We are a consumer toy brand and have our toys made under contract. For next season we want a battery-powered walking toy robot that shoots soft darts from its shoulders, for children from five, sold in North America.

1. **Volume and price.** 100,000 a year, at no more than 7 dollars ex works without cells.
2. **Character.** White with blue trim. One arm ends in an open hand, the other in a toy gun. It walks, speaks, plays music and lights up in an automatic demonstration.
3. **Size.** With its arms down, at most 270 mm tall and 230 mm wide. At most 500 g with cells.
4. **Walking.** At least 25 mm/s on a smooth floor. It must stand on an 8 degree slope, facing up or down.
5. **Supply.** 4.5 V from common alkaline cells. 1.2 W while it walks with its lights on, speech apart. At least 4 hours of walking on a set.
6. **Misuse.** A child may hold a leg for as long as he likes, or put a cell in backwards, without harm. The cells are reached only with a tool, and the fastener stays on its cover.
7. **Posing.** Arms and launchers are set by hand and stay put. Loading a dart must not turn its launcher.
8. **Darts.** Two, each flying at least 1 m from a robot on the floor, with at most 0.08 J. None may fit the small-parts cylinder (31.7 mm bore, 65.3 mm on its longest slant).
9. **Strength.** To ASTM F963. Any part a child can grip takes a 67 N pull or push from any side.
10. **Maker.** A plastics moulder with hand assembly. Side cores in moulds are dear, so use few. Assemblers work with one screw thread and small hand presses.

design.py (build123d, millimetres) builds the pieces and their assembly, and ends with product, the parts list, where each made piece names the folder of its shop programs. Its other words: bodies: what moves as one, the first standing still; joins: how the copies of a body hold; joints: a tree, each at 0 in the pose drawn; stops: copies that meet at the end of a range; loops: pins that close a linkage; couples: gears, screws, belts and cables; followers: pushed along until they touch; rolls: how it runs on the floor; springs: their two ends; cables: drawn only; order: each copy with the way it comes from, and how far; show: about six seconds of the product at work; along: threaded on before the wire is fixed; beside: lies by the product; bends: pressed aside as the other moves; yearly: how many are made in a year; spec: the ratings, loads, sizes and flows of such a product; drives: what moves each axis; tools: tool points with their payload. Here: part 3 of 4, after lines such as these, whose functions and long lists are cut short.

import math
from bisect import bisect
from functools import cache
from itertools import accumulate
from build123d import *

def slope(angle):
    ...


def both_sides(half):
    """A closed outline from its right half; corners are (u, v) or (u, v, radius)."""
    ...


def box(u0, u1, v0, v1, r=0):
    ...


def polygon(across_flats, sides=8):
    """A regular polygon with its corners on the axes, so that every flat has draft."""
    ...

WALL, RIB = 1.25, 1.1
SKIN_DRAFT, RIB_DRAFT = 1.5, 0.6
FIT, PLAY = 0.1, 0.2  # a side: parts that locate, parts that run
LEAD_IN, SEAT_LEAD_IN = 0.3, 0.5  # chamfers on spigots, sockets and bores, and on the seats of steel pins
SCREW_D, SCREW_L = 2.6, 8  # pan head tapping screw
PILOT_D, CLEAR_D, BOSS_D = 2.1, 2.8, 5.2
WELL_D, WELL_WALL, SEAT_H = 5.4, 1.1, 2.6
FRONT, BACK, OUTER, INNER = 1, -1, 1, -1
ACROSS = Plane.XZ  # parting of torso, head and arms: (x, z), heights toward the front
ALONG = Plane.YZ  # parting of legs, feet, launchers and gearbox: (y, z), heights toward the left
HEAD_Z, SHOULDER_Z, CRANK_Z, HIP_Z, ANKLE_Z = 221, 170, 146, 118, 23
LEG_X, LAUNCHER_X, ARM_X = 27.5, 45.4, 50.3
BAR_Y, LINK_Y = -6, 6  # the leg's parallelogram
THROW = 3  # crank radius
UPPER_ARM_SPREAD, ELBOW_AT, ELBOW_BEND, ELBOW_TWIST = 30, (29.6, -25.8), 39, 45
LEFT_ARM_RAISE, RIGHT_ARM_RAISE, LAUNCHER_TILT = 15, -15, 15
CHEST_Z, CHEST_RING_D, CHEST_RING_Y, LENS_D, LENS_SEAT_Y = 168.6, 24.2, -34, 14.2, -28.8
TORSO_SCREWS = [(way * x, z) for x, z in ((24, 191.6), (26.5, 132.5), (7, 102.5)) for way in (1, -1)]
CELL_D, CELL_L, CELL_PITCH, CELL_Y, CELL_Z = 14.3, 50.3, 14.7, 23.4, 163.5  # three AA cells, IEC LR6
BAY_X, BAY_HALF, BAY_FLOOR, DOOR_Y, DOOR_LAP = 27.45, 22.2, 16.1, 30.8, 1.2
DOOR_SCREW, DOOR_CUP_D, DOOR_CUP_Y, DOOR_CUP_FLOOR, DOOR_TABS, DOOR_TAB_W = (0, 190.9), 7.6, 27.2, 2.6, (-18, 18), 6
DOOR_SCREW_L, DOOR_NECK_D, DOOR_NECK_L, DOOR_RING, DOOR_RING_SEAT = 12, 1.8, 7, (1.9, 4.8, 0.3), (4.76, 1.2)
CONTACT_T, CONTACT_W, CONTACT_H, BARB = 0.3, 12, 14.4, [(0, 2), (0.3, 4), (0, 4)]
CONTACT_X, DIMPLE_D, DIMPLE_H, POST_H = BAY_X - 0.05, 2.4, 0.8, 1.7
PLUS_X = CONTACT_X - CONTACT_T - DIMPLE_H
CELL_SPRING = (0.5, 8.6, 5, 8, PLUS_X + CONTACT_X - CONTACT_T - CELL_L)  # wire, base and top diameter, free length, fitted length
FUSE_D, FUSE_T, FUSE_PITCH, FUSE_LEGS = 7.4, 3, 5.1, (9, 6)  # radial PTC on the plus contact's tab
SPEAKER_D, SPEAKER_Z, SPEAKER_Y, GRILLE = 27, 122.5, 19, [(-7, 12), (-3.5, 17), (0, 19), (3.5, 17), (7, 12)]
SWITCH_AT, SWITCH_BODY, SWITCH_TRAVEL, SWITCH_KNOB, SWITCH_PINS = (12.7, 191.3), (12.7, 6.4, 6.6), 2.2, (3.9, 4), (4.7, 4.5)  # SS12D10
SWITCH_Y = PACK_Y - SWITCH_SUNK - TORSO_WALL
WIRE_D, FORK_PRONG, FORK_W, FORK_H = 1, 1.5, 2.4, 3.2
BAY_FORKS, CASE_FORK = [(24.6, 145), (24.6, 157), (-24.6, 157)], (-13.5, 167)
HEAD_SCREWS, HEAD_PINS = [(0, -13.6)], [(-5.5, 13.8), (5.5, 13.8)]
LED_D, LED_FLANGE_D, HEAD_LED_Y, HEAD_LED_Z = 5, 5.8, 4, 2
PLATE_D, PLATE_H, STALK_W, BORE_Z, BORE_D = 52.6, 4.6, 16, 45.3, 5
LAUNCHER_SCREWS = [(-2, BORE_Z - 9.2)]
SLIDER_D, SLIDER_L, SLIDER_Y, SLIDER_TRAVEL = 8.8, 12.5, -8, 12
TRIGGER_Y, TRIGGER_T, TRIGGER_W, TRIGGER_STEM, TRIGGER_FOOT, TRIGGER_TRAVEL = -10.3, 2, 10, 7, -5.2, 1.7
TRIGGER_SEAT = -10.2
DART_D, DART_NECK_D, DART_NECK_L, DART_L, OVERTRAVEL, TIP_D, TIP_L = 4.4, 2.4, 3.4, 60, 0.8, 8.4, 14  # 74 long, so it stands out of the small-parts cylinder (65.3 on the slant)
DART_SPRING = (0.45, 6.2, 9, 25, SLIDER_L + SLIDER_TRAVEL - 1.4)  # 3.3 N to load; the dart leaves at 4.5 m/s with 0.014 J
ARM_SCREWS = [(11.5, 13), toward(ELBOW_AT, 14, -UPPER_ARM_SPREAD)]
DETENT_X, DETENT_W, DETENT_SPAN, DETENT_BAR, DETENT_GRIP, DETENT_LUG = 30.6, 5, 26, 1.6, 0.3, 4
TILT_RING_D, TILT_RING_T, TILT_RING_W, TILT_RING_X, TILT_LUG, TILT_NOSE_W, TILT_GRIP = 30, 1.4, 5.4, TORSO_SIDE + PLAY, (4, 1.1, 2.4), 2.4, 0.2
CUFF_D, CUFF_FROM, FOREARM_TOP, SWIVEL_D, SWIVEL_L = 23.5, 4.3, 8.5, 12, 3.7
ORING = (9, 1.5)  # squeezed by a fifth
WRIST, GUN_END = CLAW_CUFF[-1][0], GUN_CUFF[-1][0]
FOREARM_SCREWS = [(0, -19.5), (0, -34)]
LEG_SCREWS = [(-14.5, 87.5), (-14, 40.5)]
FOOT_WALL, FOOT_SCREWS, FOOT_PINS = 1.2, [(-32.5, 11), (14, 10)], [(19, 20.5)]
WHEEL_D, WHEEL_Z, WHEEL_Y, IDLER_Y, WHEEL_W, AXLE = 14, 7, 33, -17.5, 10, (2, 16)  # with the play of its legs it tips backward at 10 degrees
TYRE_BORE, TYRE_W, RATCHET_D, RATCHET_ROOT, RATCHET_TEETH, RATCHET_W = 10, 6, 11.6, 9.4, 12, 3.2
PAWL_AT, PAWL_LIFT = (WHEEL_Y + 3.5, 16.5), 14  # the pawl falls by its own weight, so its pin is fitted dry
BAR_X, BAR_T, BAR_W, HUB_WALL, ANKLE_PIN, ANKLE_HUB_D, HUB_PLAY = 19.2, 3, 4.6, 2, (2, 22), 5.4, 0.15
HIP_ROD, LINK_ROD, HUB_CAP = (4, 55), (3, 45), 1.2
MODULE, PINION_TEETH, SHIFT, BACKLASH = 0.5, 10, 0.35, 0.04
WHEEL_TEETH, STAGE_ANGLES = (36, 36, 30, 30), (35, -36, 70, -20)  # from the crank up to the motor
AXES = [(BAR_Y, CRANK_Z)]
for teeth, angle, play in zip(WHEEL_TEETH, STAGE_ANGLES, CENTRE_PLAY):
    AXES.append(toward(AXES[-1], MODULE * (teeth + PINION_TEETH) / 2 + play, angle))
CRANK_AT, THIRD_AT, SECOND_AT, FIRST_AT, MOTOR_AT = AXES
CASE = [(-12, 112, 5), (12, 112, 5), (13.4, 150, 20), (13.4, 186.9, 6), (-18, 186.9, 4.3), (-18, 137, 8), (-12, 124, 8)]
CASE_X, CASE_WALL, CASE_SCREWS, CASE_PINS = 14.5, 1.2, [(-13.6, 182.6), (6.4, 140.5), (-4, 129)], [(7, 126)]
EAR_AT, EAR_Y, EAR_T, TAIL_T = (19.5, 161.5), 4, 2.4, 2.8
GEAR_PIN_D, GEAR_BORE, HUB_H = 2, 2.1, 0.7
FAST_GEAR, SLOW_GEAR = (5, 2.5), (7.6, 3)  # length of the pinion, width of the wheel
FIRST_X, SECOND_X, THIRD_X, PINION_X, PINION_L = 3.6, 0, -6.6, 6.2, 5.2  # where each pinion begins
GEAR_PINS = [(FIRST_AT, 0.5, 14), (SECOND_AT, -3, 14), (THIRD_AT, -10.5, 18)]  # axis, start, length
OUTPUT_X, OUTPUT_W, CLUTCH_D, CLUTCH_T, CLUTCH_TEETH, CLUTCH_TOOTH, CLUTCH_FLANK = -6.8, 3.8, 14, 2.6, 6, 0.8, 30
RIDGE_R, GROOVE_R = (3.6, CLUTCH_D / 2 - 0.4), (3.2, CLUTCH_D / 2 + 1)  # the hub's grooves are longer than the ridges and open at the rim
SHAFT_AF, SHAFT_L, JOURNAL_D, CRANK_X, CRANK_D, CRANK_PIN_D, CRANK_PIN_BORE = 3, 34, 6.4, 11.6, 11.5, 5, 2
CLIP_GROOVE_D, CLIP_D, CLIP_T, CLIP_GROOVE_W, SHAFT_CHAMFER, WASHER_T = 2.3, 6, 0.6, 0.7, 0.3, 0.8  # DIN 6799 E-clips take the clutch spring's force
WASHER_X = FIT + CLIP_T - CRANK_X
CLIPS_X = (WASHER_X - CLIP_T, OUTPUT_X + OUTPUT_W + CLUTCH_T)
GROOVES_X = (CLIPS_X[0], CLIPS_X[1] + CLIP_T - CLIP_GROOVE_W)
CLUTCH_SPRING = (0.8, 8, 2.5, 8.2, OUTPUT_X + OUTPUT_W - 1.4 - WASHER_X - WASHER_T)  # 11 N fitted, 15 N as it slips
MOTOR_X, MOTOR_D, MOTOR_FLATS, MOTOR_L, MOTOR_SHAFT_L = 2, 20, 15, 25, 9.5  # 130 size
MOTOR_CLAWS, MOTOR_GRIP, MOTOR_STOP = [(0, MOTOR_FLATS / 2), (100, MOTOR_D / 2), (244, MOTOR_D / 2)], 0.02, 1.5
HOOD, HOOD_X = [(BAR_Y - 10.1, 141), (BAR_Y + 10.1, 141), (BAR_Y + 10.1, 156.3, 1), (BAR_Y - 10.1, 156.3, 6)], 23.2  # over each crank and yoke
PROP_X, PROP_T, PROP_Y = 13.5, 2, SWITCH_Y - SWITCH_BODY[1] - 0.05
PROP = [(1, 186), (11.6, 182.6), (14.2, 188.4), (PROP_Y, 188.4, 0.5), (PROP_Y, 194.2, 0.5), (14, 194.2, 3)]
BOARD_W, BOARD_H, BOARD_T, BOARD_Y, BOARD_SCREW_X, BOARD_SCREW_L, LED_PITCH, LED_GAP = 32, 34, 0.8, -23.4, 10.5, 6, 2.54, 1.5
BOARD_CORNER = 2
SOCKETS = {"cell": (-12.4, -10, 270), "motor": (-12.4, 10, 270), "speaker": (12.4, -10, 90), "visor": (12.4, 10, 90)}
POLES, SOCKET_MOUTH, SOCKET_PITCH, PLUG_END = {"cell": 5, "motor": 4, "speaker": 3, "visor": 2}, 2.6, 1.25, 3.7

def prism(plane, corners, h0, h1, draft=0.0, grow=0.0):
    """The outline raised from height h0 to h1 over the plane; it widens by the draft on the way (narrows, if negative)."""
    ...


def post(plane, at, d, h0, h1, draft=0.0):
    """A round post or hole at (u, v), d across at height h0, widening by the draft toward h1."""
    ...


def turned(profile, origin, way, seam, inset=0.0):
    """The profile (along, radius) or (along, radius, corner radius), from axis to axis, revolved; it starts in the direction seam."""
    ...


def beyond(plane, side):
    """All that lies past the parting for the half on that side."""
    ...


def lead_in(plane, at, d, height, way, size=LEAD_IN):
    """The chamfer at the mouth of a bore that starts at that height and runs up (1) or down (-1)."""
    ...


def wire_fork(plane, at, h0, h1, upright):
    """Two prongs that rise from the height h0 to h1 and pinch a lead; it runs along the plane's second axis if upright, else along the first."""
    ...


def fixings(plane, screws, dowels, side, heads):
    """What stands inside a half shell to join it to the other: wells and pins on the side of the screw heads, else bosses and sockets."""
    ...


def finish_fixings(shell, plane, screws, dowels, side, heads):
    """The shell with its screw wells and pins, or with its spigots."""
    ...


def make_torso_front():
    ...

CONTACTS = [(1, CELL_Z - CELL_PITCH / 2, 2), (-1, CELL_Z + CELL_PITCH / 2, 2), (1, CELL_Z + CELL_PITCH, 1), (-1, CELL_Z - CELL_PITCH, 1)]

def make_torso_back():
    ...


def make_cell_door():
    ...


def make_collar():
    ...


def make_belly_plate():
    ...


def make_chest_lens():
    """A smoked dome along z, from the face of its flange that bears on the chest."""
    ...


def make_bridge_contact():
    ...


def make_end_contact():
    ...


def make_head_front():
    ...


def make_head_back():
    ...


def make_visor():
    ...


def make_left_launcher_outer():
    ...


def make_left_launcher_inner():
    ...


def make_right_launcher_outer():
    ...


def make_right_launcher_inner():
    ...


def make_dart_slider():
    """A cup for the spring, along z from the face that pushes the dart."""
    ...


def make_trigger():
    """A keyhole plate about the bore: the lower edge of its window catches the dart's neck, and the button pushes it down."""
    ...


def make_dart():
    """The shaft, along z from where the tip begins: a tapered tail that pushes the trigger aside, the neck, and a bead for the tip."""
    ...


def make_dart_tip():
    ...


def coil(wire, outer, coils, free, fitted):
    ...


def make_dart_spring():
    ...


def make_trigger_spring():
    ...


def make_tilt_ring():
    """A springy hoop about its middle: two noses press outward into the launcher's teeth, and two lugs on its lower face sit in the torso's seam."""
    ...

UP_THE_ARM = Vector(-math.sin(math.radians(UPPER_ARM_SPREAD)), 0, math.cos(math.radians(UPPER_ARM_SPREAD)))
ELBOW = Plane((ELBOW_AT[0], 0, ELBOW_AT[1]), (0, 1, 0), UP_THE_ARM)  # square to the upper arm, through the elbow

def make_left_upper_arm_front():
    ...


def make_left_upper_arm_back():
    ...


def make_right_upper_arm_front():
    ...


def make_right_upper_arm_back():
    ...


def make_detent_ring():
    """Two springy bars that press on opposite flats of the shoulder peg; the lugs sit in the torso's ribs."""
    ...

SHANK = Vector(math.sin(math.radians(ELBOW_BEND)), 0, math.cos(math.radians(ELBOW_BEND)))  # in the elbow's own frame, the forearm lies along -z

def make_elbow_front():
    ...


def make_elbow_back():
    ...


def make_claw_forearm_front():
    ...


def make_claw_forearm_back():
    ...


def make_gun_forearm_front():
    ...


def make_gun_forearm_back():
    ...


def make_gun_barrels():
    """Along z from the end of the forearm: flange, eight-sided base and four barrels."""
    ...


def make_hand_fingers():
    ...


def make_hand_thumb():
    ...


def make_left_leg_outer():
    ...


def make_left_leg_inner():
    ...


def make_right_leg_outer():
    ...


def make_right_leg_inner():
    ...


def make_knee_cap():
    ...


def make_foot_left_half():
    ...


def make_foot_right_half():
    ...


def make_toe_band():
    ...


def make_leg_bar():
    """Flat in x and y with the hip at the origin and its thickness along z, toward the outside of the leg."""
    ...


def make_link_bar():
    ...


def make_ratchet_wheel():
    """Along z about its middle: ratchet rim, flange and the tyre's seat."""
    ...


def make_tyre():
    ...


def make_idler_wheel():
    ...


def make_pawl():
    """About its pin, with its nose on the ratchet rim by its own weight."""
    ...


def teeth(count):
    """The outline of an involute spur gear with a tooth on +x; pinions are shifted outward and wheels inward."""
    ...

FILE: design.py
def compound_gear(count, pinion_l, wheel_w):
    """Along z from the free end of its pinion."""
    with BuildPart() as gear:
        with BuildSketch():
            add(teeth(PINION_TEETH))
        extrude(amount=pinion_l)
        with BuildSketch(Plane.XY.offset(pinion_l)):
            add(teeth(count))
        extrude(amount=wheel_w)
        with BuildSketch(Plane.XY.offset(pinion_l + wheel_w)):
            Circle(1.9)
        extrude(amount=HUB_H)
        # The web is thinned between hub and rim
        with BuildSketch(Plane.XY.offset(pinion_l + wheel_w)):
            Circle(MODULE * count / 2 - 2.2)
            Circle(2.4, mode=Mode.SUBTRACT)
        extrude(amount=1.4 - wheel_w, mode=Mode.SUBTRACT)
        # The bore is drafted from its middle both ways
        add([post(Plane.XY, (0, 0), GEAR_BORE - 0.04, (pinion_l + wheel_w) / 2, end, 0.52) for end in (-1, 13)], mode=Mode.SUBTRACT)
    return gear.part


def make_fast_gear():
    return compound_gear(WHEEL_TEETH[2], *FAST_GEAR)


def make_slow_gear():
    return compound_gear(WHEEL_TEETH[1], *SLOW_GEAR)


def make_motor_pinion():
    with BuildPart() as pinion:
        with BuildSketch():
            add(teeth(PINION_TEETH))
            Circle(0.975, mode=Mode.SUBTRACT)  # pressed on the knurl of the motor's 2 mm shaft
        extrude(amount=PINION_L)
    return pinion.part


def clutch_ridges(height, radii):
    """Radial ridges with sloping flanks, standing on z = height between two radii."""
    foot = 0.2 + (CLUTCH_TOOTH + 0.1) / slope(CLUTCH_FLANK)
    ridge = prism(ALONG, [(-foot, height - 0.1), (foot, height - 0.1), (0.2, height + CLUTCH_TOOTH), (-0.2, height + CLUTCH_TOOTH)], *radii)
    return [ridge.rotate(Axis.Z, 360 * k / CLUTCH_TEETH) for k in range(CLUTCH_TEETH)]


def make_output_gear():
    """Free on the crank shaft; the spring lies in its recess and presses its ridges into the clutch hub."""
    with BuildPart() as gear:
        with BuildSketch():
            add(teeth(WHEEL_TEETH[0]))
        extrude(amount=OUTPUT_W)
        with BuildSketch():
            Circle(6.8)
            Circle(2.9, mode=Mode.SUBTRACT)
        extrude(amount=OUTPUT_W - 1.4, mode=Mode.SUBTRACT)
        add(clutch_ridges(OUTPUT_W, RIDGE_R))
        add(post(Plane.XY, (0, 0), SHAFT_AF + 0.6, -1, 10), mode=Mode.SUBTRACT)
    return gear.part


def hexagon_seat(z0, z1):
    """Pressed on the crank shaft."""
    return prism(Plane.XY, polygon(SHAFT_AF - 0.05, 6), z0, z1)


def make_clutch_hub():
    with BuildPart() as hub:
        add(post(Plane.XY, (0, 0), CLUTCH_D, 0, CLUTCH_T, -1))
        add(clutch_ridges(0, GROOVE_R) + [hexagon_seat(-1, 5)], mode=Mode.SUBTRACT)
    return hub.part


def make_clutch_spring():
    return coil(*CLUTCH_SPRING)


def make_crank_shaft():
    with BuildPart() as shaft:
        with BuildSketch():
            RegularPolygon(SHAFT_AF / 2, 6, major_radius=False, rotation=90)
        extrude(amount=SHAFT_L / 2, both=True)
        end, face = SHAFT_L / 2, SHAFT_AF / 2 - SHAFT_CHAMFER
        add(turned([(-end, 0), (-end, face), (1 - end, face + 1), (end - 1, face + 1), (end, face), (end, 0)], (0, 0, 0), (0, 0, 1), (1, 0, 0)), mode=Mode.INTERSECT)
        for x in GROOVES_X:
            with BuildSketch(Plane.XY.offset(x)):
                Circle(SHAFT_AF)
                Circle(CLIP_GROOVE_D / 2, mode=Mode.SUBTRACT)
            extrude(amount=CLIP_GROOVE_W, mode=Mode.SUBTRACT)
    return shaft.part


def make_crank():
    """Along z from the inner end of its journal, with its pin toward +y."""
    cheek, face = CASE_X + PLAY - CRANK_X, BAR_X - PLAY - CRANK_X
    with BuildPart() as crank:
        add(post(Plane.XY, (0, 0), JOURNAL_D, cheek, 0, -RIB_DRAFT))
        chamfer(crank.edges().sort_by(Axis.Z)[0], 0.3)
        add(post(Plane.XY, (0, 0), CRANK_D, cheek, cheek + 2))
        add(prism(Plane.XY, box(-3, 3, -3, CRANK_D / 2 - 0.05, 2.9), cheek + 2, face))
        add(post(Plane.XY, (0, THROW), CRANK_PIN_D, face, face + BAR_T))
        chamfer(crank.edges().sort_by(Axis.Z)[-1], 0.3)
        add([hexagon_seat(-1, SHAFT_L / 2 - CRANK_X), post(Plane.XY, (0, THROW), CRANK_PIN_BORE, face - 1, face + BAR_T + 1, RIB_DRAFT)], mode=Mode.SUBTRACT)
    return crank.part


def motor_outline(grow=0.0):
    """The 130 can: a circle with two flats."""
    with BuildSketch() as can:
        Circle(MOTOR_D / 2 + grow)
        Rectangle(MOTOR_D + 10, MOTOR_FLATS + 2 * grow, mode=Mode.INTERSECT)
    return can.sketch.face()


def motor_pocket(x0, grow, x1):
    """Round the motor, with draft: clear of it by grow at x0, and wider toward x1."""
    ends = [(x0, grow), (x1, grow + slope(RIB_DRAFT) * abs(x1 - x0))]
    return Solid.make_loft([(ALONG.offset(x) * Pos(*MOTOR_AT) * motor_outline(g)).outer_wire() for x, g in ends], ruled=True)


def motor_claws():
    """Each has a ramp, a land that grips the can's rim and a step that holds the can in its cup."""
    claws, top = [], CASE_X - CASE_WALL + 0.5
    for angle, radius in MOTOR_CLAWS:
        r, step = radius - MOTOR_GRIP, radius - MOTOR_STOP
        profile = [(FIT, r + LEAD_IN), (FIT + SEAT_LEAD_IN, r), (MOTOR_X, r), (MOTOR_X, step), (top, step - 0.3), (top, 22), (FIT, 22)]
        blade = prism(ALONG, box(-RIB / 2, RIB / 2, 0, 24), 0, top + 1, RIB_DRAFT) & prism(ACROSS, profile, -RIB, RIB)
        claws.append(blade.rotate(Axis.X, -angle).translate((0, *MOTOR_AT)) & case_form(1, CASE_WALL / 2))
    return claws


def board_boss(side, d, y0, y1, draft):
    """A boss or bore for one of the board's screws, on the gearbox's front."""
    return post(ACROSS, (side * BOARD_SCREW_X, CHEST_Z), d, -y0, -y1, draft)


def case_form(side, inset):
    return prism(ALONG, CASE, -side * inset, side * (CASE_X - inset), -RIB_DRAFT, -inset)


def gearbox_half(side):
    """side is +1 for the left half. Both carry a journal, the hip rods, a hood over the crank, a boss for the board, a fork for leads,
    an ear for a screw, and a tail that forks round a boss of the torso."""
    rods, inner, front = [((BAR_Y, HIP_Z), HIP_ROD[0]), ((LINK_Y, HIP_Z), LINK_ROD[0])], CASE_X - CASE_WALL, min(CASE)[0]
    first, second, third = FIRST_X + sum(FAST_GEAR) + HUB_H, SECOND_X + sum(FAST_GEAR) + HUB_H, THIRD_X + sum(SLOW_GEAR) + HUB_H
    seats = zip(GEAR_PINS, (first, second, third) if side > 0 else (FIRST_X, SECOND_X, THIRD_X))
    back = MOTOR_X - MOTOR_L - FIT
    with BuildPart() as case:
        add(case_form(side, 0))
        add(case_form(side, CASE_WALL), mode=Mode.SUBTRACT)
        add([boss & case_form(side, 0) for boss in fixings(ALONG, CASE_SCREWS, CASE_PINS, side, 1)])
        add([post(ALONG, CRANK_AT, JOURNAL_D + 2.6, side * (CRANK_X + 0.4), side * CASE_X)] + [post(ALONG, at, d + 2.4, side * (inner - 1.5), side * CASE_X) for at, d in rods])
        add([post(ALONG, CRANK_AT, JOURNAL_D + 2 * FIT, 0, side * 20)] + [post(ALONG, at, d + 0.02, 0, side * 20) for at, d in rods], mode=Mode.SUBTRACT)
        add([lead_in(ALONG, at, d + 0.02, side * x, side * way) for at, d in rods for x, way in ((CASE_X, -1), (inner - 1.5, 1))], mode=Mode.SUBTRACT)
        add(lead_in(ALONG, CRANK_AT, JOURNAL_D + 2 * FIT, side * CASE_X, -side), mode=Mode.SUBTRACT)
        if side < 0:  # the motor's cup
            add([motor_pocket(back - 1.4, 1.3, -inner), motor_pocket(-4, 1.35, -inner - 0.5) & case_form(side, 0.3)])
            add(prism(ALONG, box(MOTOR_AT[0], 12.6, MOTOR_AT[1] - 4.5, MOTOR_AT[1] + 4.5), -4, -inner - 0.5, RIB_DRAFT))
            add(post(ALONG, CASE_SCREWS[0], BOSS_D + 1.4, -0.5, -inner - 0.5, RIB_DRAFT) - post(ALONG, CASE_SCREWS[0], BOSS_D - 1, 0, -CASE_X))
        else:  # the motor's claws, a pad for the first pin, and the prop behind the switch on a foot that is drafted the other way
            add(motor_claws())
            add(post(ALONG, FIRST_AT, 4.4, inner, CASE_X + 1.2))
            add((prism(ALONG, CASE, 0, PROP_X + 0.5, RIB_DRAFT, 0.05) - case_form(side, CASE_WALL / 2)) & prism(ALONG, PROP, -1, PROP_X + 1, -RIB_DRAFT, 0.5))
            add(prism(ALONG, PROP, PROP_X, PROP_X + PROP_T))
        for (at, start, length), end in seats:
            face, stop = end + side * PLAY, start + length + FIT if side > 0 else start - FIT
            add(post(ALONG, at, 3.8, face, side * (inner + 0.5), RIB_DRAFT))
            add([post(ALONG, at, GEAR_PIN_D + 0.02, face - side, stop), lead_in(ALONG, at, GEAR_PIN_D + 0.02, face, side)], mode=Mode.SUBTRACT)
        if side < 0:
            add(motor_pocket(back, 0.05, MOTOR_X + 2), mode=Mode.SUBTRACT)
            add(prism(ALONG, box(MOTOR_AT[0] - 9, MOTOR_AT[0] + 9, MOTOR_AT[1] - 5.2, MOTOR_AT[1] + 5.2, 4), back + 1, back - 3), mode=Mode.SUBTRACT)
        hood = prism(ALONG, HOOD, side * HOOD_X, side * (CASE_X - 0.5), RIB_DRAFT, RIB) - prism(ALONG, HOOD, side * (CASE_X - 1), side * (HOOD_X + 1), RIB_DRAFT)
        add(hood - prism(ACROSS, [(side * 10, 130), (side * 30, 130), (side * 30, HOOD[0][1] + 4), (side * 10, HOOD[0][1] + 3.5)], -20, 20))
        add(wire_fork(ALONG, CASE_FORK, side * (CASE_X - 0.5), side * (CASE_X + FORK_H - 0.4), False))
        add(board_boss(side, BOSS_D, BOARD_Y, front + 0.5, RIB_DRAFT))
        add(board_boss(side, PILOT_D, BOARD_Y - 1, BOARD_Y + BOARD_SCREW_L - BOARD_T + 0.5, -0.52), mode=Mode.SUBTRACT)
        ex, ez = EAR_AT
        ear = prism(ALONG, box(EAR_Y, EAR_Y + EAR_T, HOOD[2][1] + RIB / 2, ez + 4), side * (CASE_X - 0.5), side * (ex + 3), -0.52, 0.05)
        add(ear - prism(ACROSS, box(side * (ex - CLEAR_D / 2), side * (ex + 9), ez - CLEAR_D / 2, ez + CLEAR_D / 2, 1.35), 0, -10))
        tx, tz = TORSO_SCREWS[4]
        tail = prism(ALONG, box(-TAIL_T, -FIT, tz - 4.6, CASE[0][1] + 1), 0, side * (tx + 1.5), -0.52)
        add(tail - prism(ACROSS, box(side * (tx - BOSS_D / 2 - PLAY), side * (tx + 9), tz - BOSS_D / 2 - PLAY, tz + BOSS_D / 2 + PLAY, 2.7), -5, 5))
    return finish_fixings(case.part, ALONG, CASE_SCREWS, CASE_PINS, side, 1)


def make_gearbox_left():
    return gearbox_half(1)


def make_gearbox_right():
    return gearbox_half(-1)


def make_board():
    """The bare board about the chest lamp; its parts face the chest."""
    with BuildPart() as board:
        with BuildSketch():
            RectangleRounded(BOARD_W, BOARD_H, BOARD_CORNER)
            with GridLocations(2 * BOARD_SCREW_X, 0, 2, 1):
                Circle(CLEAR_D / 2, mode=Mode.SUBTRACT)
            with GridLocations(LED_PITCH, 0, 2, 1):
                Circle(0.45, mode=Mode.SUBTRACT)
        extrude(amount=BOARD_T)
    return board.part


# ---------------------------------------------------------------- Bought parts
def make_motor():
    """The can of a 130 motor, behind its face at z = 0, with its two solder tabs."""
    with BuildPart() as motor:
        extrude(motor_outline(), amount=MOTOR_L, dir=(0, 0, -1))
        add([post(Plane.XY, (0, 0), 6, 0, 1.6), post(Plane.XY, (0, 0), 10, -MOTOR_L, -MOTOR_L - 2)])
        add([prism(Plane.XY, box(way * 6.8, way * 7.2, -1, 1), -MOTOR_L, -MOTOR_L - 3.5) for way in (1, -1)])
        add(post(Plane.XY, (0, 0), 2.06, -MOTOR_L + 0.95, 2), mode=Mode.SUBTRACT)
    return motor.part


def make_motor_shaft():
    with BuildPart() as shaft:
        add(post(Plane.XY, (0, 0), 2, 1 - MOTOR_L, MOTOR_SHAFT_L))
    return shaft.part


def make_motor_capacitor():
    """A disc with its leads spread to the motor's tabs, in the motor's frame."""
    z = -MOTOR_L - 2.9
    with BuildPart() as part:
        add(post(Plane.XY, (0, 0), 4.5, z + 0.7, z - 1.3))
        add(post(ALONG, (0, z), 0.5, -6.8, 6.8))
    return part.part


def make_screw(length=SCREW_L):
    head = SCREW_D * 1.9 / 2
    with BuildPart() as screw:
        add(turned([(-length, 0), (-length, 0.25), (2.1 - length, SCREW_D / 2), (0, SCREW_D / 2), (0, head), (1.8, head, 0.9), (2.16, 0)], (0, 0, 0), (0, 0, 1), (1, 0, 0)))
        with BuildSketch(Plane.XY.offset(1)):
            Rectangle(2.6, 0.6)
            Rectangle(0.6, 2.6)
        extrude(amount=2, mode=Mode.SUBTRACT)
    return screw.part


def make_door_screw():
    """A captive tapping screw: a neck under the head, then a short thread."""
    with BuildPart() as screw:
        add(make_screw(DOOR_SCREW_L + 1.5))
        add([post(Plane.XY, (0, 0), SCREW_D + 1, 0, -DOOR_NECK_L) - post(Plane.XY, (0, 0), DOOR_NECK_D, 0, -DOOR_NECK_L), beyond(Plane.XY.offset(-DOOR_SCREW_L), 1)], mode=Mode.SUBTRACT)
    return screw.part


def make_door_ring():
    bore, d, t = DOOR_RING
    with BuildPart() as ring:
        Cylinder(d / 2, t, align=(Align.CENTER, Align.CENTER, Align.MAX))
        Hole(bore / 2)
    return ring.part


def make_cell_spring():
    wire, base, top, free, fitted = CELL_SPRING
    with BuildPart() as spring:
        for inset, mode in ((0, Mode.ADD), (wire, Mode.SUBTRACT)):
            Cone(base / 2 - inset, top / 2 - inset, fitted, align=(Align.CENTER, Align.CENTER, Align.MIN), mode=mode)
    return spring.part


def make_fuse():
    """A disc about z with its two legs toward +x."""
    with BuildPart() as fuse:
        Cylinder(FUSE_D / 2, FUSE_T)
        fillet(fuse.edges().filter_by(GeomType.CIRCLE), 1)
        add([post(ALONG, (way * FUSE_PITCH / 2, 0), 0.5, 0, length) for way, length in zip((-1, 1), FUSE_LEGS)])
    return fuse.part


def dowel(d, length):
    with BuildPart() as pin:
        Cylinder(d / 2, length, align=(Align.CENTER, Align.CENTER, Align.MIN))
        chamfer(pin.edges().filter_by(GeomType.CIRCLE), d / 10)
    return pin.part


def make_clutch_washer():
    with BuildPart() as washer:
        Cylinder(4.5, WASHER_T, align=(Align.CENTER, Align.CENTER, Align.MIN))
        Hole(2.15)
    return washer.part


def make_clutch_clip():
    """Open toward +x."""
    with BuildPart() as clip:
        with BuildSketch():
            Circle(CLIP_D / 2)
            Circle(CLIP_GROOVE_D / 2, mode=Mode.SUBTRACT)
            Rectangle(CLIP_D, 2, align=(Align.MIN, Align.CENTER), mode=Mode.SUBTRACT)
        extrude(amount=CLIP_T)
    return clip.part


def o_ring(bore, cord):
    with BuildPart() as ring:
        Torus((bore + cord) / 2, cord / 2)
    return ring.part


def make_cell():
    with BuildPart() as cell:
        Cylinder(CELL_D / 2, CELL_L - 1.2, align=(Align.CENTER, Align.CENTER, Align.MIN))
        chamfer(cell.edges().filter_by(GeomType.CIRCLE), 0.4)
        add(post(Plane.XY, (0, 0), 5.1, 0, CELL_L))
    return cell.part


def make_led():
    with BuildPart() as led:
        add(turned([(0, 0), (0, LED_FLANGE_D / 2), (1, LED_FLANGE_D / 2), (1, LED_D / 2), (8.6, LED_D / 2, 2.4), (8.6, 0)], (0, 0, 0), (0, 0, 1), (1, 0, 0)))
        add([post(Plane.XY, (x, 0), 0.5, 0, -4) for x in (-LED_PITCH / 2, LED_PITCH / 2)])
    return led.part

def make_speaker():
    """Along z from its face."""
    r = SPEAKER_D / 2
    with BuildPart() as speaker:
        add(turned([(0.6, 0), (0.6, r - 1.5), (0, r - 1.5), (0, r), (1.8, r), (2.8, 7), (4.6, 7), (4.6, 0)], (0, 0, 0), (0, 0, 1), (1, 0, 0)))
        add([prism(Plane.XY, box(x - 1, x + 1, 8.5, 10.5), 1.5, 3) for x in (-3, 3)])
    return speaker.part


def plug_nose(poles):
    more = (poles - 2) * SOCKET_PITCH / 2
    return both_sides([(more + 1.3, 0.5), (more + 1.3, 1.7), (more + 1.65, 1.7), (more + 1.65, 2.9)])


def make_socket(poles):
    """On the board's face, with its mouth toward -y."""
    half = poles * SOCKET_PITCH / 2 + 0.85
    with BuildPart() as socket:
        add(prism(Plane.XY, box(-half, half, -SOCKET_MOUTH, 1.6), 0, 3.4))
        add(prism(Plane.XY, box(-half - 1.7, half + 1.7, -2.2, 0.6), 0, 1.2))
        with Locations((0, 2, 0)), GridLocations(SOCKET_PITCH, 0, poles, 1):
            Box(0.32, 2, 0.3, align=(Align.CENTER, Align.CENTER, Align.MIN))
        add(prism(ACROSS, plug_nose(poles), -0.4, 3), mode=Mode.SUBTRACT)
    return socket.part


def make_plug(poles):
    half = poles * SOCKET_PITCH / 2 + 0.85
    with BuildPart() as plug:
        add([prism(ACROSS, plug_nose(poles), -0.4, SOCKET_MOUTH, grow=0.01), prism(ACROSS, box(-half, half, 0.2, 3.4), SOCKET_MOUTH, PLUG_END)])
    return plug.part


def make_switch():
    """A slide switch behind its face at z = 0, with three pins."""
    (w, d, h), (pitch, length), half = SWITCH_BODY, SWITCH_PINS, SWITCH_KNOB[0] / 2
    with BuildPart() as switch:
        Box(w, h, d, align=(Align.CENTER, Align.CENTER, Align.MAX))
        add(prism(Plane.XY, box(-4 - SWITCH_TRAVEL / 2, 4 + SWITCH_TRAVEL / 2, -2.55, 2.55), -0.45, -2.05), mode=Mode.SUBTRACT)
        add(prism(Plane.XY, box(-half - 1.2, half + 1.2, -half - 0.05, half + 0.05), -1, 1), mode=Mode.SUBTRACT)
        add([prism(Plane.XY, box(x - 0.3, x + 0.3, -0.6, 0.6), -d, -d - length) for x in (-pitch, 0, pitch)])
    return switch.part


def make_switch_knob():
    half, tall = SWITCH_KNOB[0] / 2, SWITCH_KNOB[1]
    with BuildPart() as knob:
        add([prism(Plane.XY, box(-4, 4, -2.5, 2.5), -0.5, -2), prism(Plane.XY, box(-half, half, -half, half), -1, tall)])
    return knob.part


LEFT, RIGHT = 1, -1
SIDES = {"left": LEFT, "right": RIGHT}


def frame(origin, z_dir, x_dir):
    return Plane(origin, x_dir, z_dir).location


def on_axis(at, x, turn=0.0):
    """A piece whose z lies along the robot's x, at (y, z)."""
    return ALONG.location * Pos(*at, x) * Rot(0, 0, turn)


def launcher_place(way):
    return Pos(way * LAUNCHER_X, 0, SHOULDER_Z) * Rot(-LAUNCHER_TILT, 0, 0)


def arm_place(way):
    return Pos(way * ARM_X, 0, SHOULDER_Z) * Rot(-(LEFT_ARM_RAISE if way == LEFT else RIGHT_ARM_RAISE), 0, 0)


def elbow_axes(way):
    """In the upper arm's frame: the elbow's middle, the way up the forearm, and the way in which the upper arm leaves that line."""
    forward = Vector(0, -1, 0).rotate(Axis((0, 0, 0), UP_THE_ARM), -ELBOW_TWIST)
    up = UP_THE_ARM * SHANK.Z - forward * SHANK.X
    return [Vector(way * v.X, v.Y, v.Z) for v in (ELBOW.origin, up, (UP_THE_ARM - up * SHANK.Z).normalized())]


def elbow_place(way):
    return arm_place(way) * frame(*elbow_axes(way))


def forearm_place(way):
    origin, up, _ = elbow_axes(way)
    return arm_place(way) * frame(origin, up, Vector(1, 0, 0) - up * up.X)


def bar_place(way, y):
    return frame((way * BAR_X, y, HIP_Z), (way, 0, 0), (0, way, 0))


def screw_places(plane, places, side):
    return [frame(plane.from_local_coords((*at, side * SEAT_H)), plane.z_dir * side, plane.x_dir) for at in places]


def contact_place(way, z):
    return frame((way * CONTACT_X, BAY_FLOOR + FIT, z), (-way, 0, 0), (0, 0, way))


def gear_turns():
    """How each gear is turned so that its teeth lie in the gaps of the one before, from the crank up to the motor."""
    turns = [0.0]
    for count, angle in zip(WHEEL_TEETH, STAGE_ANGLES):
        line = 90 - angle
        turns.append(line + 180 + 180 / PINION_TEETH + (line - turns[-1]) * count / PINION_TEETH)
    return turns


HEAD, LEFT_LEG, RIGHT_LEG = Pos(0, 0, HEAD_Z), Pos(LEG_X, 0, 0), Pos(-LEG_X, 0, 0)
MOTOR = on_axis(MOTOR_AT, MOTOR_X)
SWITCH = frame((SWITCH_AT[0], SWITCH_Y, SWITCH_AT[1]), (0, 1, 0), (1, 0, 0))
SPEAKER = frame((0, SPEAKER_Y, SPEAKER_Z), (0, -1, 0), (1, 0, 0))
BOARD = frame((0, BOARD_Y, CHEST_Z), (0, -1, 0), (1, 0, 0))
CELLS = [(LEFT, CELL_Z - CELL_PITCH), (RIGHT, CELL_Z), (LEFT, CELL_Z + CELL_PITCH)]  # where the plus pole points, height
CELL_SPRINGS = [frame((-way * (CONTACT_X - CONTACT_T), CELL_Y, z), (way, 0, 0), (0, 1, 0)) for way, z in CELLS]
# The fuse's long leg lies along the plus contact's tab
FUSE = frame((CONTACT_X - CONTACT_T - 0.26, BAY_FLOOR - WALL - 0.3 - FUSE_LEGS[0], CELLS[2][1] + FUSE_PITCH / 2), (1, 0, 0), (0, 1, 0))
ON_DOOR_SCREW = lambda y: frame((DOOR_SCREW[0], y, DOOR_SCREW[1]), (0, 1, 0), (1, 0, 0))
SOCKET_PLACES = {name: BOARD * Pos(x, y, BOARD_T) * Rot(0, 0, turn) for name, (x, y, turn) in SOCKETS.items()}
HEAD_LED = HEAD * frame((0, HEAD_LED_Y, HEAD_LED_Z), (0, -1, 0), (1, 0, 0))
DARTS = [frame((-way * (DART_L + TIP_L) / 2, y, DART_D / 2 - 0.07), (way, 0, (TIP_D - DART_D) / 2 / (DART_L + 6)), (0, 1, 0)) * Pos(0, 0, DART_L)
         for way, y in ((LEFT, 59), (RIGHT, 66))]  # packed loose with the robot
IN_BORE = lambda y: frame((0, y, BORE_Z), (0, 1, 0), (1, 0, 0))
SCREWS = {
    "torso": screw_places(ACROSS, TORSO_SCREWS, BACK),
    "head": [HEAD * p for p in screw_places(ACROSS, HEAD_SCREWS, BACK)],
    "gearbox": screw_places(ALONG, CASE_SCREWS, 1),
    "ears": [frame((way * EAR_AT[0], EAR_Y - 0.02, EAR_AT[1]), (0, -1, 0), (1, 0, 0)) for way in (LEFT, RIGHT)],
}
for name, way in SIDES.items():
    SCREWS[f"{name} launcher"] = [launcher_place(way) * p for p in screw_places(ALONG, LAUNCHER_SCREWS, -way)]
    SCREWS[f"{name} arm"] = [arm_place(way) * p for p in screw_places(ACROSS, [(way * x, z) for x, z in ARM_SCREWS], BACK)]
    SCREWS[f"{name} forearm"] = [forearm_place(way) * p for p in screw_places(ACROSS, FOREARM_SCREWS, BACK)]
    SCREWS[f"{name} leg"] = [Pos(way * LEG_X, 0, 0) * p for p in screw_places(ALONG, LEG_SCREWS, -way)]
    SCREWS[f"{name} foot"] = [Pos(way * LEG_X, 0, 0) * p for p in screw_places(ALONG, FOOT_SCREWS, INNER)]

if __name__ == "__main__":
    ways, legs, turns = (LEFT, RIGHT), (LEFT_LEG, RIGHT_LEG), gear_turns()
    screw, short_screw, led, cell, crank, fast_gear = make_screw(), make_screw(BOARD_SCREW_L), make_led(), make_cell(), make_crank(), make_fast_gear()
    bridge_contact, end_contact, cell_spring, clip = make_bridge_contact(), make_end_contact(), make_cell_spring(), make_clutch_clip()
    slider, trigger, dart_spring, trigger_spring, dart, dart_tip = make_dart_slider(), make_trigger(), make_dart_spring(), make_trigger_spring(), make_dart(), make_dart_tip()
    tilt_ring, detent_ring, elbow_front, elbow_back, elbow_ring = make_tilt_ring(), make_detent_ring(), make_elbow_front(), make_elbow_back(), o_ring(*ORING)
    foot_left, foot_right, toe_band, leg_bar, link_bar = make_foot_left_half(), make_foot_right_half(), make_toe_band(), make_leg_bar(), make_link_bar()
    ratchet_wheel, tyre, idler_wheel, pawl, knee_cap = make_ratchet_wheel(), make_tyre(), make_idler_wheel(), make_pawl(), make_knee_cap()
    short_pin, long_pin, axle, ankle_pin = dowel(GEAR_PIN_D, GEAR_PINS[0][2]), dowel(GEAR_PIN_D, GEAR_PINS[2][2]), dowel(*AXLE), dowel(*ANKLE_PIN)
    assembly = Compound(children=[
        Location() * make_torso_front(),  # Torso front-1
        Location() * make_torso_back(),  # Torso back-1
        Location() * make_cell_door(),  # Cell door-1
        ON_DOOR_SCREW(DOOR_CUP_Y + DOOR_RING_SEAT[1]) * make_door_ring(),  # Door ring-1
        ON_DOOR_SCREW(DOOR_CUP_Y + DOOR_CUP_FLOOR) * make_door_screw(),  # Door screw-1
        Location() * make_collar(),  # Collar-1
        Location() * make_belly_plate(),  # Belly plate-1
        frame((0, LENS_SEAT_Y, CHEST_Z), (0, -1, 0), (1, 0, 0)) * make_chest_lens(),  # Chest lens-1
        *[contact_place(way, z) * bridge_contact for way, z, cells in CONTACTS if cells == 2],  # Bridge contact
        *[contact_place(way, z) * end_contact for way, z, cells in CONTACTS if cells == 1],  # End contact
        *[place * cell_spring for place in CELL_SPRINGS],  # Cell spring
        *[frame((way * (PLUS_X - CELL_L), CELL_Y, z), (way, 0, 0), (0, 1, 0)) * cell for way, z in CELLS],  # Cell
        FUSE * make_fuse(),  # Fuse-1
        SWITCH * make_switch(),  # Switch-1
        SWITCH * Pos(-SWITCH_TRAVEL / 2, 0, 0) * make_switch_knob(),  # Switch knob-1
        SPEAKER * make_speaker(),  # Speaker-1
        BOARD * make_board(),  # Board-1
        BOARD * Pos(0, 0, BOARD_T + LED_GAP) * led,  # Chest LED-1
        SOCKET_PLACES["cell"] * make_socket(POLES["cell"]),  # Cell socket-1
        SOCKET_PLACES["motor"] * make_socket(POLES["motor"]),  # Motor socket-1
        SOCKET_PLACES["speaker"] * make_socket(POLES["speaker"]),  # Speaker socket-1
        SOCKET_PLACES["visor"] * make_socket(POLES["visor"]),  # Visor socket-1
        SOCKET_PLACES["cell"] * make_plug(POLES["cell"]),  # Cell plug-1
        SOCKET_PLACES["motor"] * make_plug(POLES["motor"]),  # Motor plug-1
        SOCKET_PLACES["speaker"] * make_plug(POLES["speaker"]),  # Speaker plug-1
        SOCKET_PLACES["visor"] * make_plug(POLES["visor"]),  # Visor plug-1
        HEAD * make_head_front(),  # Head front-1
        HEAD * make_head_back(),  # Head back-1
        HEAD * make_visor(),  # Visor-1
        HEAD_LED * led,  # Visor LED-1
        Location() * make_gearbox_left(),  # Gearbox left-1
        Location() * make_gearbox_right(),  # Gearbox right-1
        MOTOR * make_motor(),  # Motor-1
        MOTOR * make_motor_shaft(),  # Motor shaft-1
        MOTOR * make_motor_capacitor(),  # Motor capacitor-1
        on_axis(MOTOR_AT, PINION_X, turns[4]) * make_motor_pinion(),  # Motor pinion-1
        on_axis(FIRST_AT, FIRST_X, turns[3]) * fast_gear,  # Fast gear-1
        on_axis(SECOND_AT, SECOND_X, turns[2]) * fast_gear,  # Fast gear-2
        on_axis(THIRD_AT, THIRD_X, turns[1]) * make_slow_gear(),  # Slow gear-1
        *[on_axis(at, x) * short_pin for at, x, length in GEAR_PINS[:2]],  # Short gear pin
        on_axis(*GEAR_PINS[2][:2]) * long_pin,  # Long gear pin-1
        on_axis(CRANK_AT, OUTPUT_X) * make_output_gear(),  # Output gear-1
        on_axis(CRANK_AT, OUTPUT_X + OUTPUT_W) * make_clutch_hub(),  # Clutch hub-1
        on_axis(CRANK_AT, WASHER_X + WASHER_T) * make_clutch_spring(),  # Clutch spring-1
        on_axis(CRANK_AT, WASHER_X) * make_clutch_washer(),  # Clutch washer-1
        *[on_axis(CRANK_AT, x) * clip for x in CLIPS_X],  # Clutch clip
        on_axis(CRANK_AT, 0) * make_crank_shaft(),  # Crank shaft-1
        *[frame((way * CRANK_X, *CRANK_AT), (way, 0, 0), (0, 1, 0)) * crank for way in ways],  # Crank
        on_axis((BAR_Y, HIP_Z), -HIP_ROD[1] / 2) * dowel(*HIP_ROD),  # Hip rod-1
        on_axis((LINK_Y, HIP_Z), -LINK_ROD[1] / 2) * dowel(*LINK_ROD),  # Link rod-1
        launcher_place(LEFT) * make_left_launcher_outer(),  # Left launcher outer-1
        launcher_place(LEFT) * make_left_launcher_inner(),  # Left launcher inner-1
        launcher_place(RIGHT) * make_right_launcher_outer(),  # Right launcher outer-1
        launcher_place(RIGHT) * make_right_launcher_inner(),  # Right launcher inner-1
        *[launcher_place(way) * IN_BORE(SLIDER_Y) * slider for way in ways],  # Dart slider
        *[launcher_place(way) * IN_BORE(SLIDER_Y + SLIDER_L + SLIDER_TRAVEL - DART_SPRING[4]) * dart_spring for way in ways],  # Dart spring
        *[launcher_place(way) * Pos(0, TRIGGER_Y, BORE_Z) * trigger for way in ways],  # Trigger
        *[launcher_place(way) * Pos(0, TRIGGER_Y, BORE_Z + TRIGGER_SEAT) * trigger_spring for way in ways],  # Trigger spring
        *[place * dart for place in DARTS],  # Dart
        *[place * dart_tip for place in DARTS],  # Dart tip
        *[frame((way * (TILT_RING_X + TILT_RING_W / 2), 0, SHOULDER_Z), (way, 0, 0), (0, way, 0)) * tilt_ring for way in ways],  # Tilt ring
        *[on_axis((0, SHOULDER_Z), way * (DETENT_X + DETENT_W / 2)) * detent_ring for way in ways],  # Detent ring
        arm_place(LEFT) * make_left_upper_arm_front(),  # Left upper arm front-1
        arm_place(LEFT) * make_left_upper_arm_back(),  # Left upper arm back-1
        arm_place(RIGHT) * make_right_upper_arm_front(),  # Right upper arm front-1
        arm_place(RIGHT) * make_right_upper_arm_back(),  # Right upper arm back-1
        *[elbow_place(way) * elbow_front for way in ways],  # Elbow front
        *[elbow_place(way) * elbow_back for way in ways],  # Elbow back
        *[elbow_place(way) * Pos(0, 0, -FOREARM_TOP - SWIVEL_L / 2 - 0.2) * elbow_ring for way in ways],  # Elbow ring
        forearm_place(LEFT) * make_claw_forearm_front(),  # Claw forearm front-1
        forearm_place(LEFT) * make_claw_forearm_back(),  # Claw forearm back-1
        forearm_place(LEFT) * Pos(0, 0, -WRIST) * make_hand_fingers(),  # Hand fingers-1
        forearm_place(LEFT) * Pos(0, 0, -WRIST) * make_hand_thumb(),  # Hand thumb-1
        forearm_place(RIGHT) * make_gun_forearm_front(),  # Gun forearm front-1
        forearm_place(RIGHT) * make_gun_forearm_back(),  # Gun forearm back-1
        forearm_place(RIGHT) * Pos(0, 0, -GUN_END) * Rot(180, 0, 0) * make_gun_barrels(),  # Gun barrels-1
        LEFT_LEG * make_left_leg_outer(),  # Left leg outer-1
        LEFT_LEG * make_left_leg_inner(),  # Left leg inner-1
        RIGHT_LEG * make_right_leg_outer(),  # Right leg outer-1
        RIGHT_LEG * make_right_leg_inner(),  # Right leg inner-1
        *[leg * knee_cap for leg in legs],  # Knee cap
        *[bar_place(way, BAR_Y) * leg_bar for way in ways],  # Leg bar
        *[bar_place(way, LINK_Y) * link_bar for way in ways],  # Link bar
        *[leg * foot_left for leg in legs],  # Foot left half
        *[leg * foot_right for leg in legs],  # Foot right half
        *[leg * toe_band for leg in legs],  # Toe band
        *[leg * on_axis((y, ANKLE_Z), -ANKLE_PIN[1] / 2) * ankle_pin for leg in legs for y in (BAR_Y, LINK_Y)],  # Ankle pin
        *[leg * on_axis(at, -AXLE[1] / 2) * axle for leg in legs for at in ((WHEEL_Y, WHEEL_Z), (IDLER_Y, WHEEL_Z), PAWL_AT)],  # Axle
        *[leg * on_axis((WHEEL_Y, WHEEL_Z), 0) * ratchet_wheel for leg in legs],  # Ratchet wheel
        *[leg * on_axis((WHEEL_Y, WHEEL_Z), (WHEEL_W - TYRE_W) / 2) * tyre for leg in legs],  # Tyre
        *[leg * on_axis((IDLER_Y, WHEEL_Z), 0) * idler_wheel for leg in legs],  # Idler wheel
        *[leg * on_axis(PAWL_AT, 0) * pawl for leg in legs],  # Pawl
        *[BOARD * Pos(way * BOARD_SCREW_X, 0, BOARD_T) * short_screw for way in ways],  # Board screw
        *[place * screw for places in SCREWS.values() for place in places],  # Screw
    ])

WHITE, BLUE, SMOKE, NATURAL, BLACK = "white plastic", "#1432be plastic", "#16181c plastic", "#ece8dc plastic", "black plastic"
MADE = {
    ("ABS", WHITE): ["Torso front", "Torso back", "Cell door", "Head front", "Head back", "Left launcher outer", "Left launcher inner", "Right launcher outer", "Right launcher inner",
                     "Trigger", "Left upper arm front", "Left upper arm back", "Right upper arm front", "Right upper arm back", "Elbow front", "Elbow back", "Claw forearm front",
                     "Claw forearm back", "Gun forearm front", "Gun forearm back", "Hand fingers", "Hand thumb", "Gun barrels", "Left leg outer", "Left leg inner", "Right leg outer", "Right leg inner",
                     "Foot left half", "Foot right half", "Link bar"],
    ("ABS", BLUE): ["Belly plate", "Knee cap", "Toe band"],
    ("ABS", BLACK): ["Gearbox left", "Gearbox right"],
    ("PC", BLUE): ["Collar"],
    ("PC", SMOKE): ["Visor", "Chest lens"],
    ("acetal (POM)", NATURAL): ["Motor pinion", "Fast gear", "Slow gear", "Output gear", "Clutch hub", "Crank", "Leg bar", "Detent ring", "Tilt ring", "Ratchet wheel", "Idler wheel", "Pawl"],
    ("acetal (POM)", BLACK): ["Dart slider"],
    ("PP", BLACK): ["Dart"],
    ("TPE", "#c0281e plastic"): ["Dart tip"],
    ("rubber NR", "black rubber"): ["Tyre"],
    ("spring steel", "spring steel"): ["Dart spring", "Trigger spring", "Clutch spring"],
    ("steel DC01", "nickel"): ["Bridge contact", "End contact"],
    ("steel C45", "zinc steel"): ["Crank shaft"],
    ("FR4", "green plastic"): ["Board"],
}
MOTOR_NAME, SWITCH_NAME = "130 brushed DC motor 4.5 V 0.6 A 8600 rpm with knurled shaft", "slide switch SS12D10 125 V 2 A"
pieces = {name: {"folder": name.lower().replace(" ", "_"), "material": material, "finish": finish} for (material, finish), names in MADE.items() for name in names}
for name in ("Detent ring", "Tilt ring"):
    pieces[name]["flexible"] = True
pieces |= {
    "Screw": {"bought": f"TAPPING {SCREW_D}x{SCREW_L}"},
    "Board screw": {"bought": f"TAPPING {SCREW_D}x{BOARD_SCREW_L}"},
    "Short gear pin": {"bought": f"ISO2338 {GEAR_PIN_D}x{GEAR_PINS[0][2]}"},
    "Long gear pin": {"bought": f"ISO2338 {GEAR_PIN_D}x{GEAR_PINS[2][2]}"},
    "Axle": {"bought": f"ISO2338 {AXLE[0]}x{AXLE[1]}"},
    "Ankle pin": {"bought": f"ISO2338 {ANKLE_PIN[0]}x{ANKLE_PIN[1]}"},
    "Hip rod": {"bought": f"hardened dowel pin ISO 8734 {HIP_ROD[0]} x {HIP_ROD[1]}", "material": "hardened steel", "finish": "steel", "grams": 5.4},
    "Link rod": {"bought": f"hardened dowel pin ISO 8734 {LINK_ROD[0]} x {LINK_ROD[1]}", "material": "hardened steel", "finish": "steel", "grams": 2.5},
    "Clutch washer": {"bought": "ISO7089 M4"},
    "Clutch clip": {"bought": f"DIN6799 {CLIP_GROOVE_D}"},
    "Door screw": {"bought": f"captive pan head tapping screw {SCREW_D} x {DOOR_SCREW_L}, cross recess", "material": "steel", "finish": "zinc steel", "grams": 0.5,
                   "threads": [{"male": True, "d": SCREW_D, "pitch": -1, "from": [0, 0, -DOOR_NECK_L], "to": [0, 0, -DOOR_SCREW_L]}]},
    "Door ring": {"bought": f"push-on retaining washer for {SCREW_D} mm captive screws", "material": "spring steel", "finish": "blackened steel", "grams": 0.04, "flexible": True},
    "Cell spring": {"bought": f"conical battery spring for AA cells, nickel plated, wire {CELL_SPRING[0]}, free length {CELL_SPRING[3]}, 0.8 N/mm", "material": "spring steel", "finish": "nickel", "grams": 0.15},
    "Fuse": {"bought": "radial resettable PTC fuse 30 V, holds 0.9 A, trips at 1.8 A", "finish": "#d8b020 plastic", "grams": 0.3},
    "Elbow ring": {"bought": f"ORING {ORING[0]}x{ORING[1]}"},
    "Cell": {"bought": "CELL AA", "grams": 23},
    "Motor": {"bought": MOTOR_NAME, "material": "steel", "finish": "zinc steel", "grams": 15},
    "Motor shaft": {"bought": MOTOR_NAME, "material": "steel", "finish": "steel", "grams": 0.8},
    "Motor capacitor": {"bought": "ceramic disc capacitor 100 nF 50 V", "finish": "#c8762a plastic", "grams": 0.2},
    "Switch": {"bought": SWITCH_NAME, "material": "steel", "finish": "zinc steel", "grams": 1.1},
    "Switch knob": {"bought": SWITCH_NAME, "material": "PA6", "finish": BLACK, "grams": 0.2},
    "Speaker": {"bought": "speaker 27 mm 8 ohm 0.25 W", "material": "steel", "finish": BLACK, "grams": 4},
    "Chest LED": {"bought": "colour-changing 5 mm LED 3 V 20 mA", "finish": "clear", "grams": 0.3},
    "Visor LED": {"bought": "blue 5 mm LED 3 V 20 mA", "finish": "clear", "grams": 0.3},
}
for name, poles in POLES.items():
    pieces[f"{name.capitalize()} socket"] = {"bought": f"Molex PicoBlade 53261-0{poles}71 header 1 A", "material": "PA6", "finish": NATURAL, "grams": 0.04 * poles}
    pieces[f"{name.capitalize()} plug"] = {"bought": f"Molex PicoBlade 51021-0{poles}00 plug 1 A", "material": "PA6", "finish": NATURAL, "grams": 0.02 * poles}


# ---------------------------------------------------------------- What moves, and what holds it
def one(*names):
    return [f"{name}-1" for name in names]


def copies(name, *numbers):
    return [f"{name}-{k}" for k in numbers]


def screws(group):
    first = sum(len(SCREWS[name]) for name in list(SCREWS)[:list(SCREWS).index(group)])
    return copies("Screw", *range(first + 1, first + 1 + len(SCREWS[group])))


def spot(place, *point):
    return [round(v, 3) for v in (place * Pos(*point)).position]


def heading(place, *way):
    return [round(v, 5) for v in (place * Pos(*way)).position - place.position]


def hinge(name, on, moves, at, axis=(1, 0, 0), **words):
    return {"name": name, "type": "hinge", "on": on, "moves": moves, "at": list(at), "axis": list(axis), **words}


def slide(name, on, at, axis, travel, **words):
    return {"name": name, "type": "slide", "on": on, "moves": name, "at": at, "axis": axis, "range": [0, travel], **words}


def put(names, way=None, travel=30):
    step = {"put": [names] if isinstance(names, str) else list(names)}
    return step | {"from": list(way), "travel": travel} if way else step


def group(name, *steps):
    return {"group": name, "steps": list(steps)}


FROM_LEFT, FROM_RIGHT, FROM_FRONT, FROM_BACK, FROM_ABOVE = (1, 0, 0), (-1, 0, 0), (0, -1, 0), (0, 1, 0), (0, 0, 1)
HIP_SWING = round(math.degrees(math.asin(THROW / (CRANK_Z - HIP_Z))), 1)
SHAFTS = [("crank", "Output gear-1"), ("third gear", "Slow gear-1"), ("second gear", "Fast gear-2"), ("first gear", "Fast gear-1"), ("rotor", "Motor pinion-1")]
bodies = {"torso": one("Torso front", "Torso back"), "switch": one("Switch knob"), **{name: [gear] for name, gear in SHAFTS}}
bodies["crank"] += one("Crank shaft", "Clutch hub", "Clutch spring", "Clutch washer") + copies("Crank", 1, 2) + copies("Clutch clip", 1, 2)
bodies["rotor"] += one("Motor shaft")
joints = [hinge(name, "torso", name, (0, *at)) for (name, gear), at in zip(SHAFTS, AXES)]
joints.append(slide("switch", "torso", spot(SWITCH, 0, 0, 0), [1, 0, 0], SWITCH_TRAVEL, holds_by=one("Switch knob", "Switch")))
couples = [{"follows": fast, "drive": slow, "ratio": -count / PINION_TEETH, "between": [pinion, wheel]} for (slow, wheel), (fast, pinion), count in zip(SHAFTS, SHAFTS[1:], WHEEL_TEETH)]
joins = [[*one(a, b), how] for a, b, how in [
    ("Collar", "Torso front", "glue"), ("Belly plate", "Torso front", "glue"), ("Chest lens", "Torso front", "glue"), ("Visor", "Head front", "glue"), ("Visor LED", "Head back", "glue"),
    ("Speaker", "Torso back", "glue"), ("Hand thumb", "Hand fingers", "glue"), ("Chest LED", "Board", "solder"), ("Motor capacitor", "Motor", "solder"),
    ("Fuse", "End contact", "solder"), ("Door ring", "Cell door", "press"), ("Motor pinion", "Motor shaft", "press"), ("Clutch hub", "Crank shaft", "press")]]
sockets, plugs = (one(*(f"{name.capitalize()} {part}" for name in SOCKETS)) for part in ("socket", "plug"))
contacts = copies("Bridge contact", 1, 2) + copies("End contact", 1, 2)
sprung = dict(zip(copies("Cell spring", 1, 2, 3), ("End contact-2", "Bridge contact-1", "Bridge contact-2")))
joins += [[*pair, "solder"] for pair in sprung.items()] + [[name, "Torso back-1", "press"] for name in contacts]
joins += [[name, "Board-1", "solder"] for name in sockets]
joins += [[*pair, "press"] for pair in zip(plugs, sockets)]  # each plug holds by its friction latch and pulls out by hand
stops = [{"joint": "switch", "at": at, "between": one("Switch knob", "Switch")} for at in (0, SWITCH_TRAVEL)]
springs = [{"copy": "Clutch spring-1", "from": ["crank", [WASHER_X + WASHER_T, *CRANK_AT]], "to": ["crank", [WASHER_X + WASHER_T + CLUTCH_SPRING[4], *CRANK_AT]]}]
springs += [{"copy": name, "from": ["torso", spot(place, 0, 0, 0)], "to": ["torso", spot(place, 0, 0, CELL_SPRING[4])]} for name, place in zip(sprung, CELL_SPRINGS)]
loops, followers, bends, wheels, limb_steps = [], [], [], [], {}
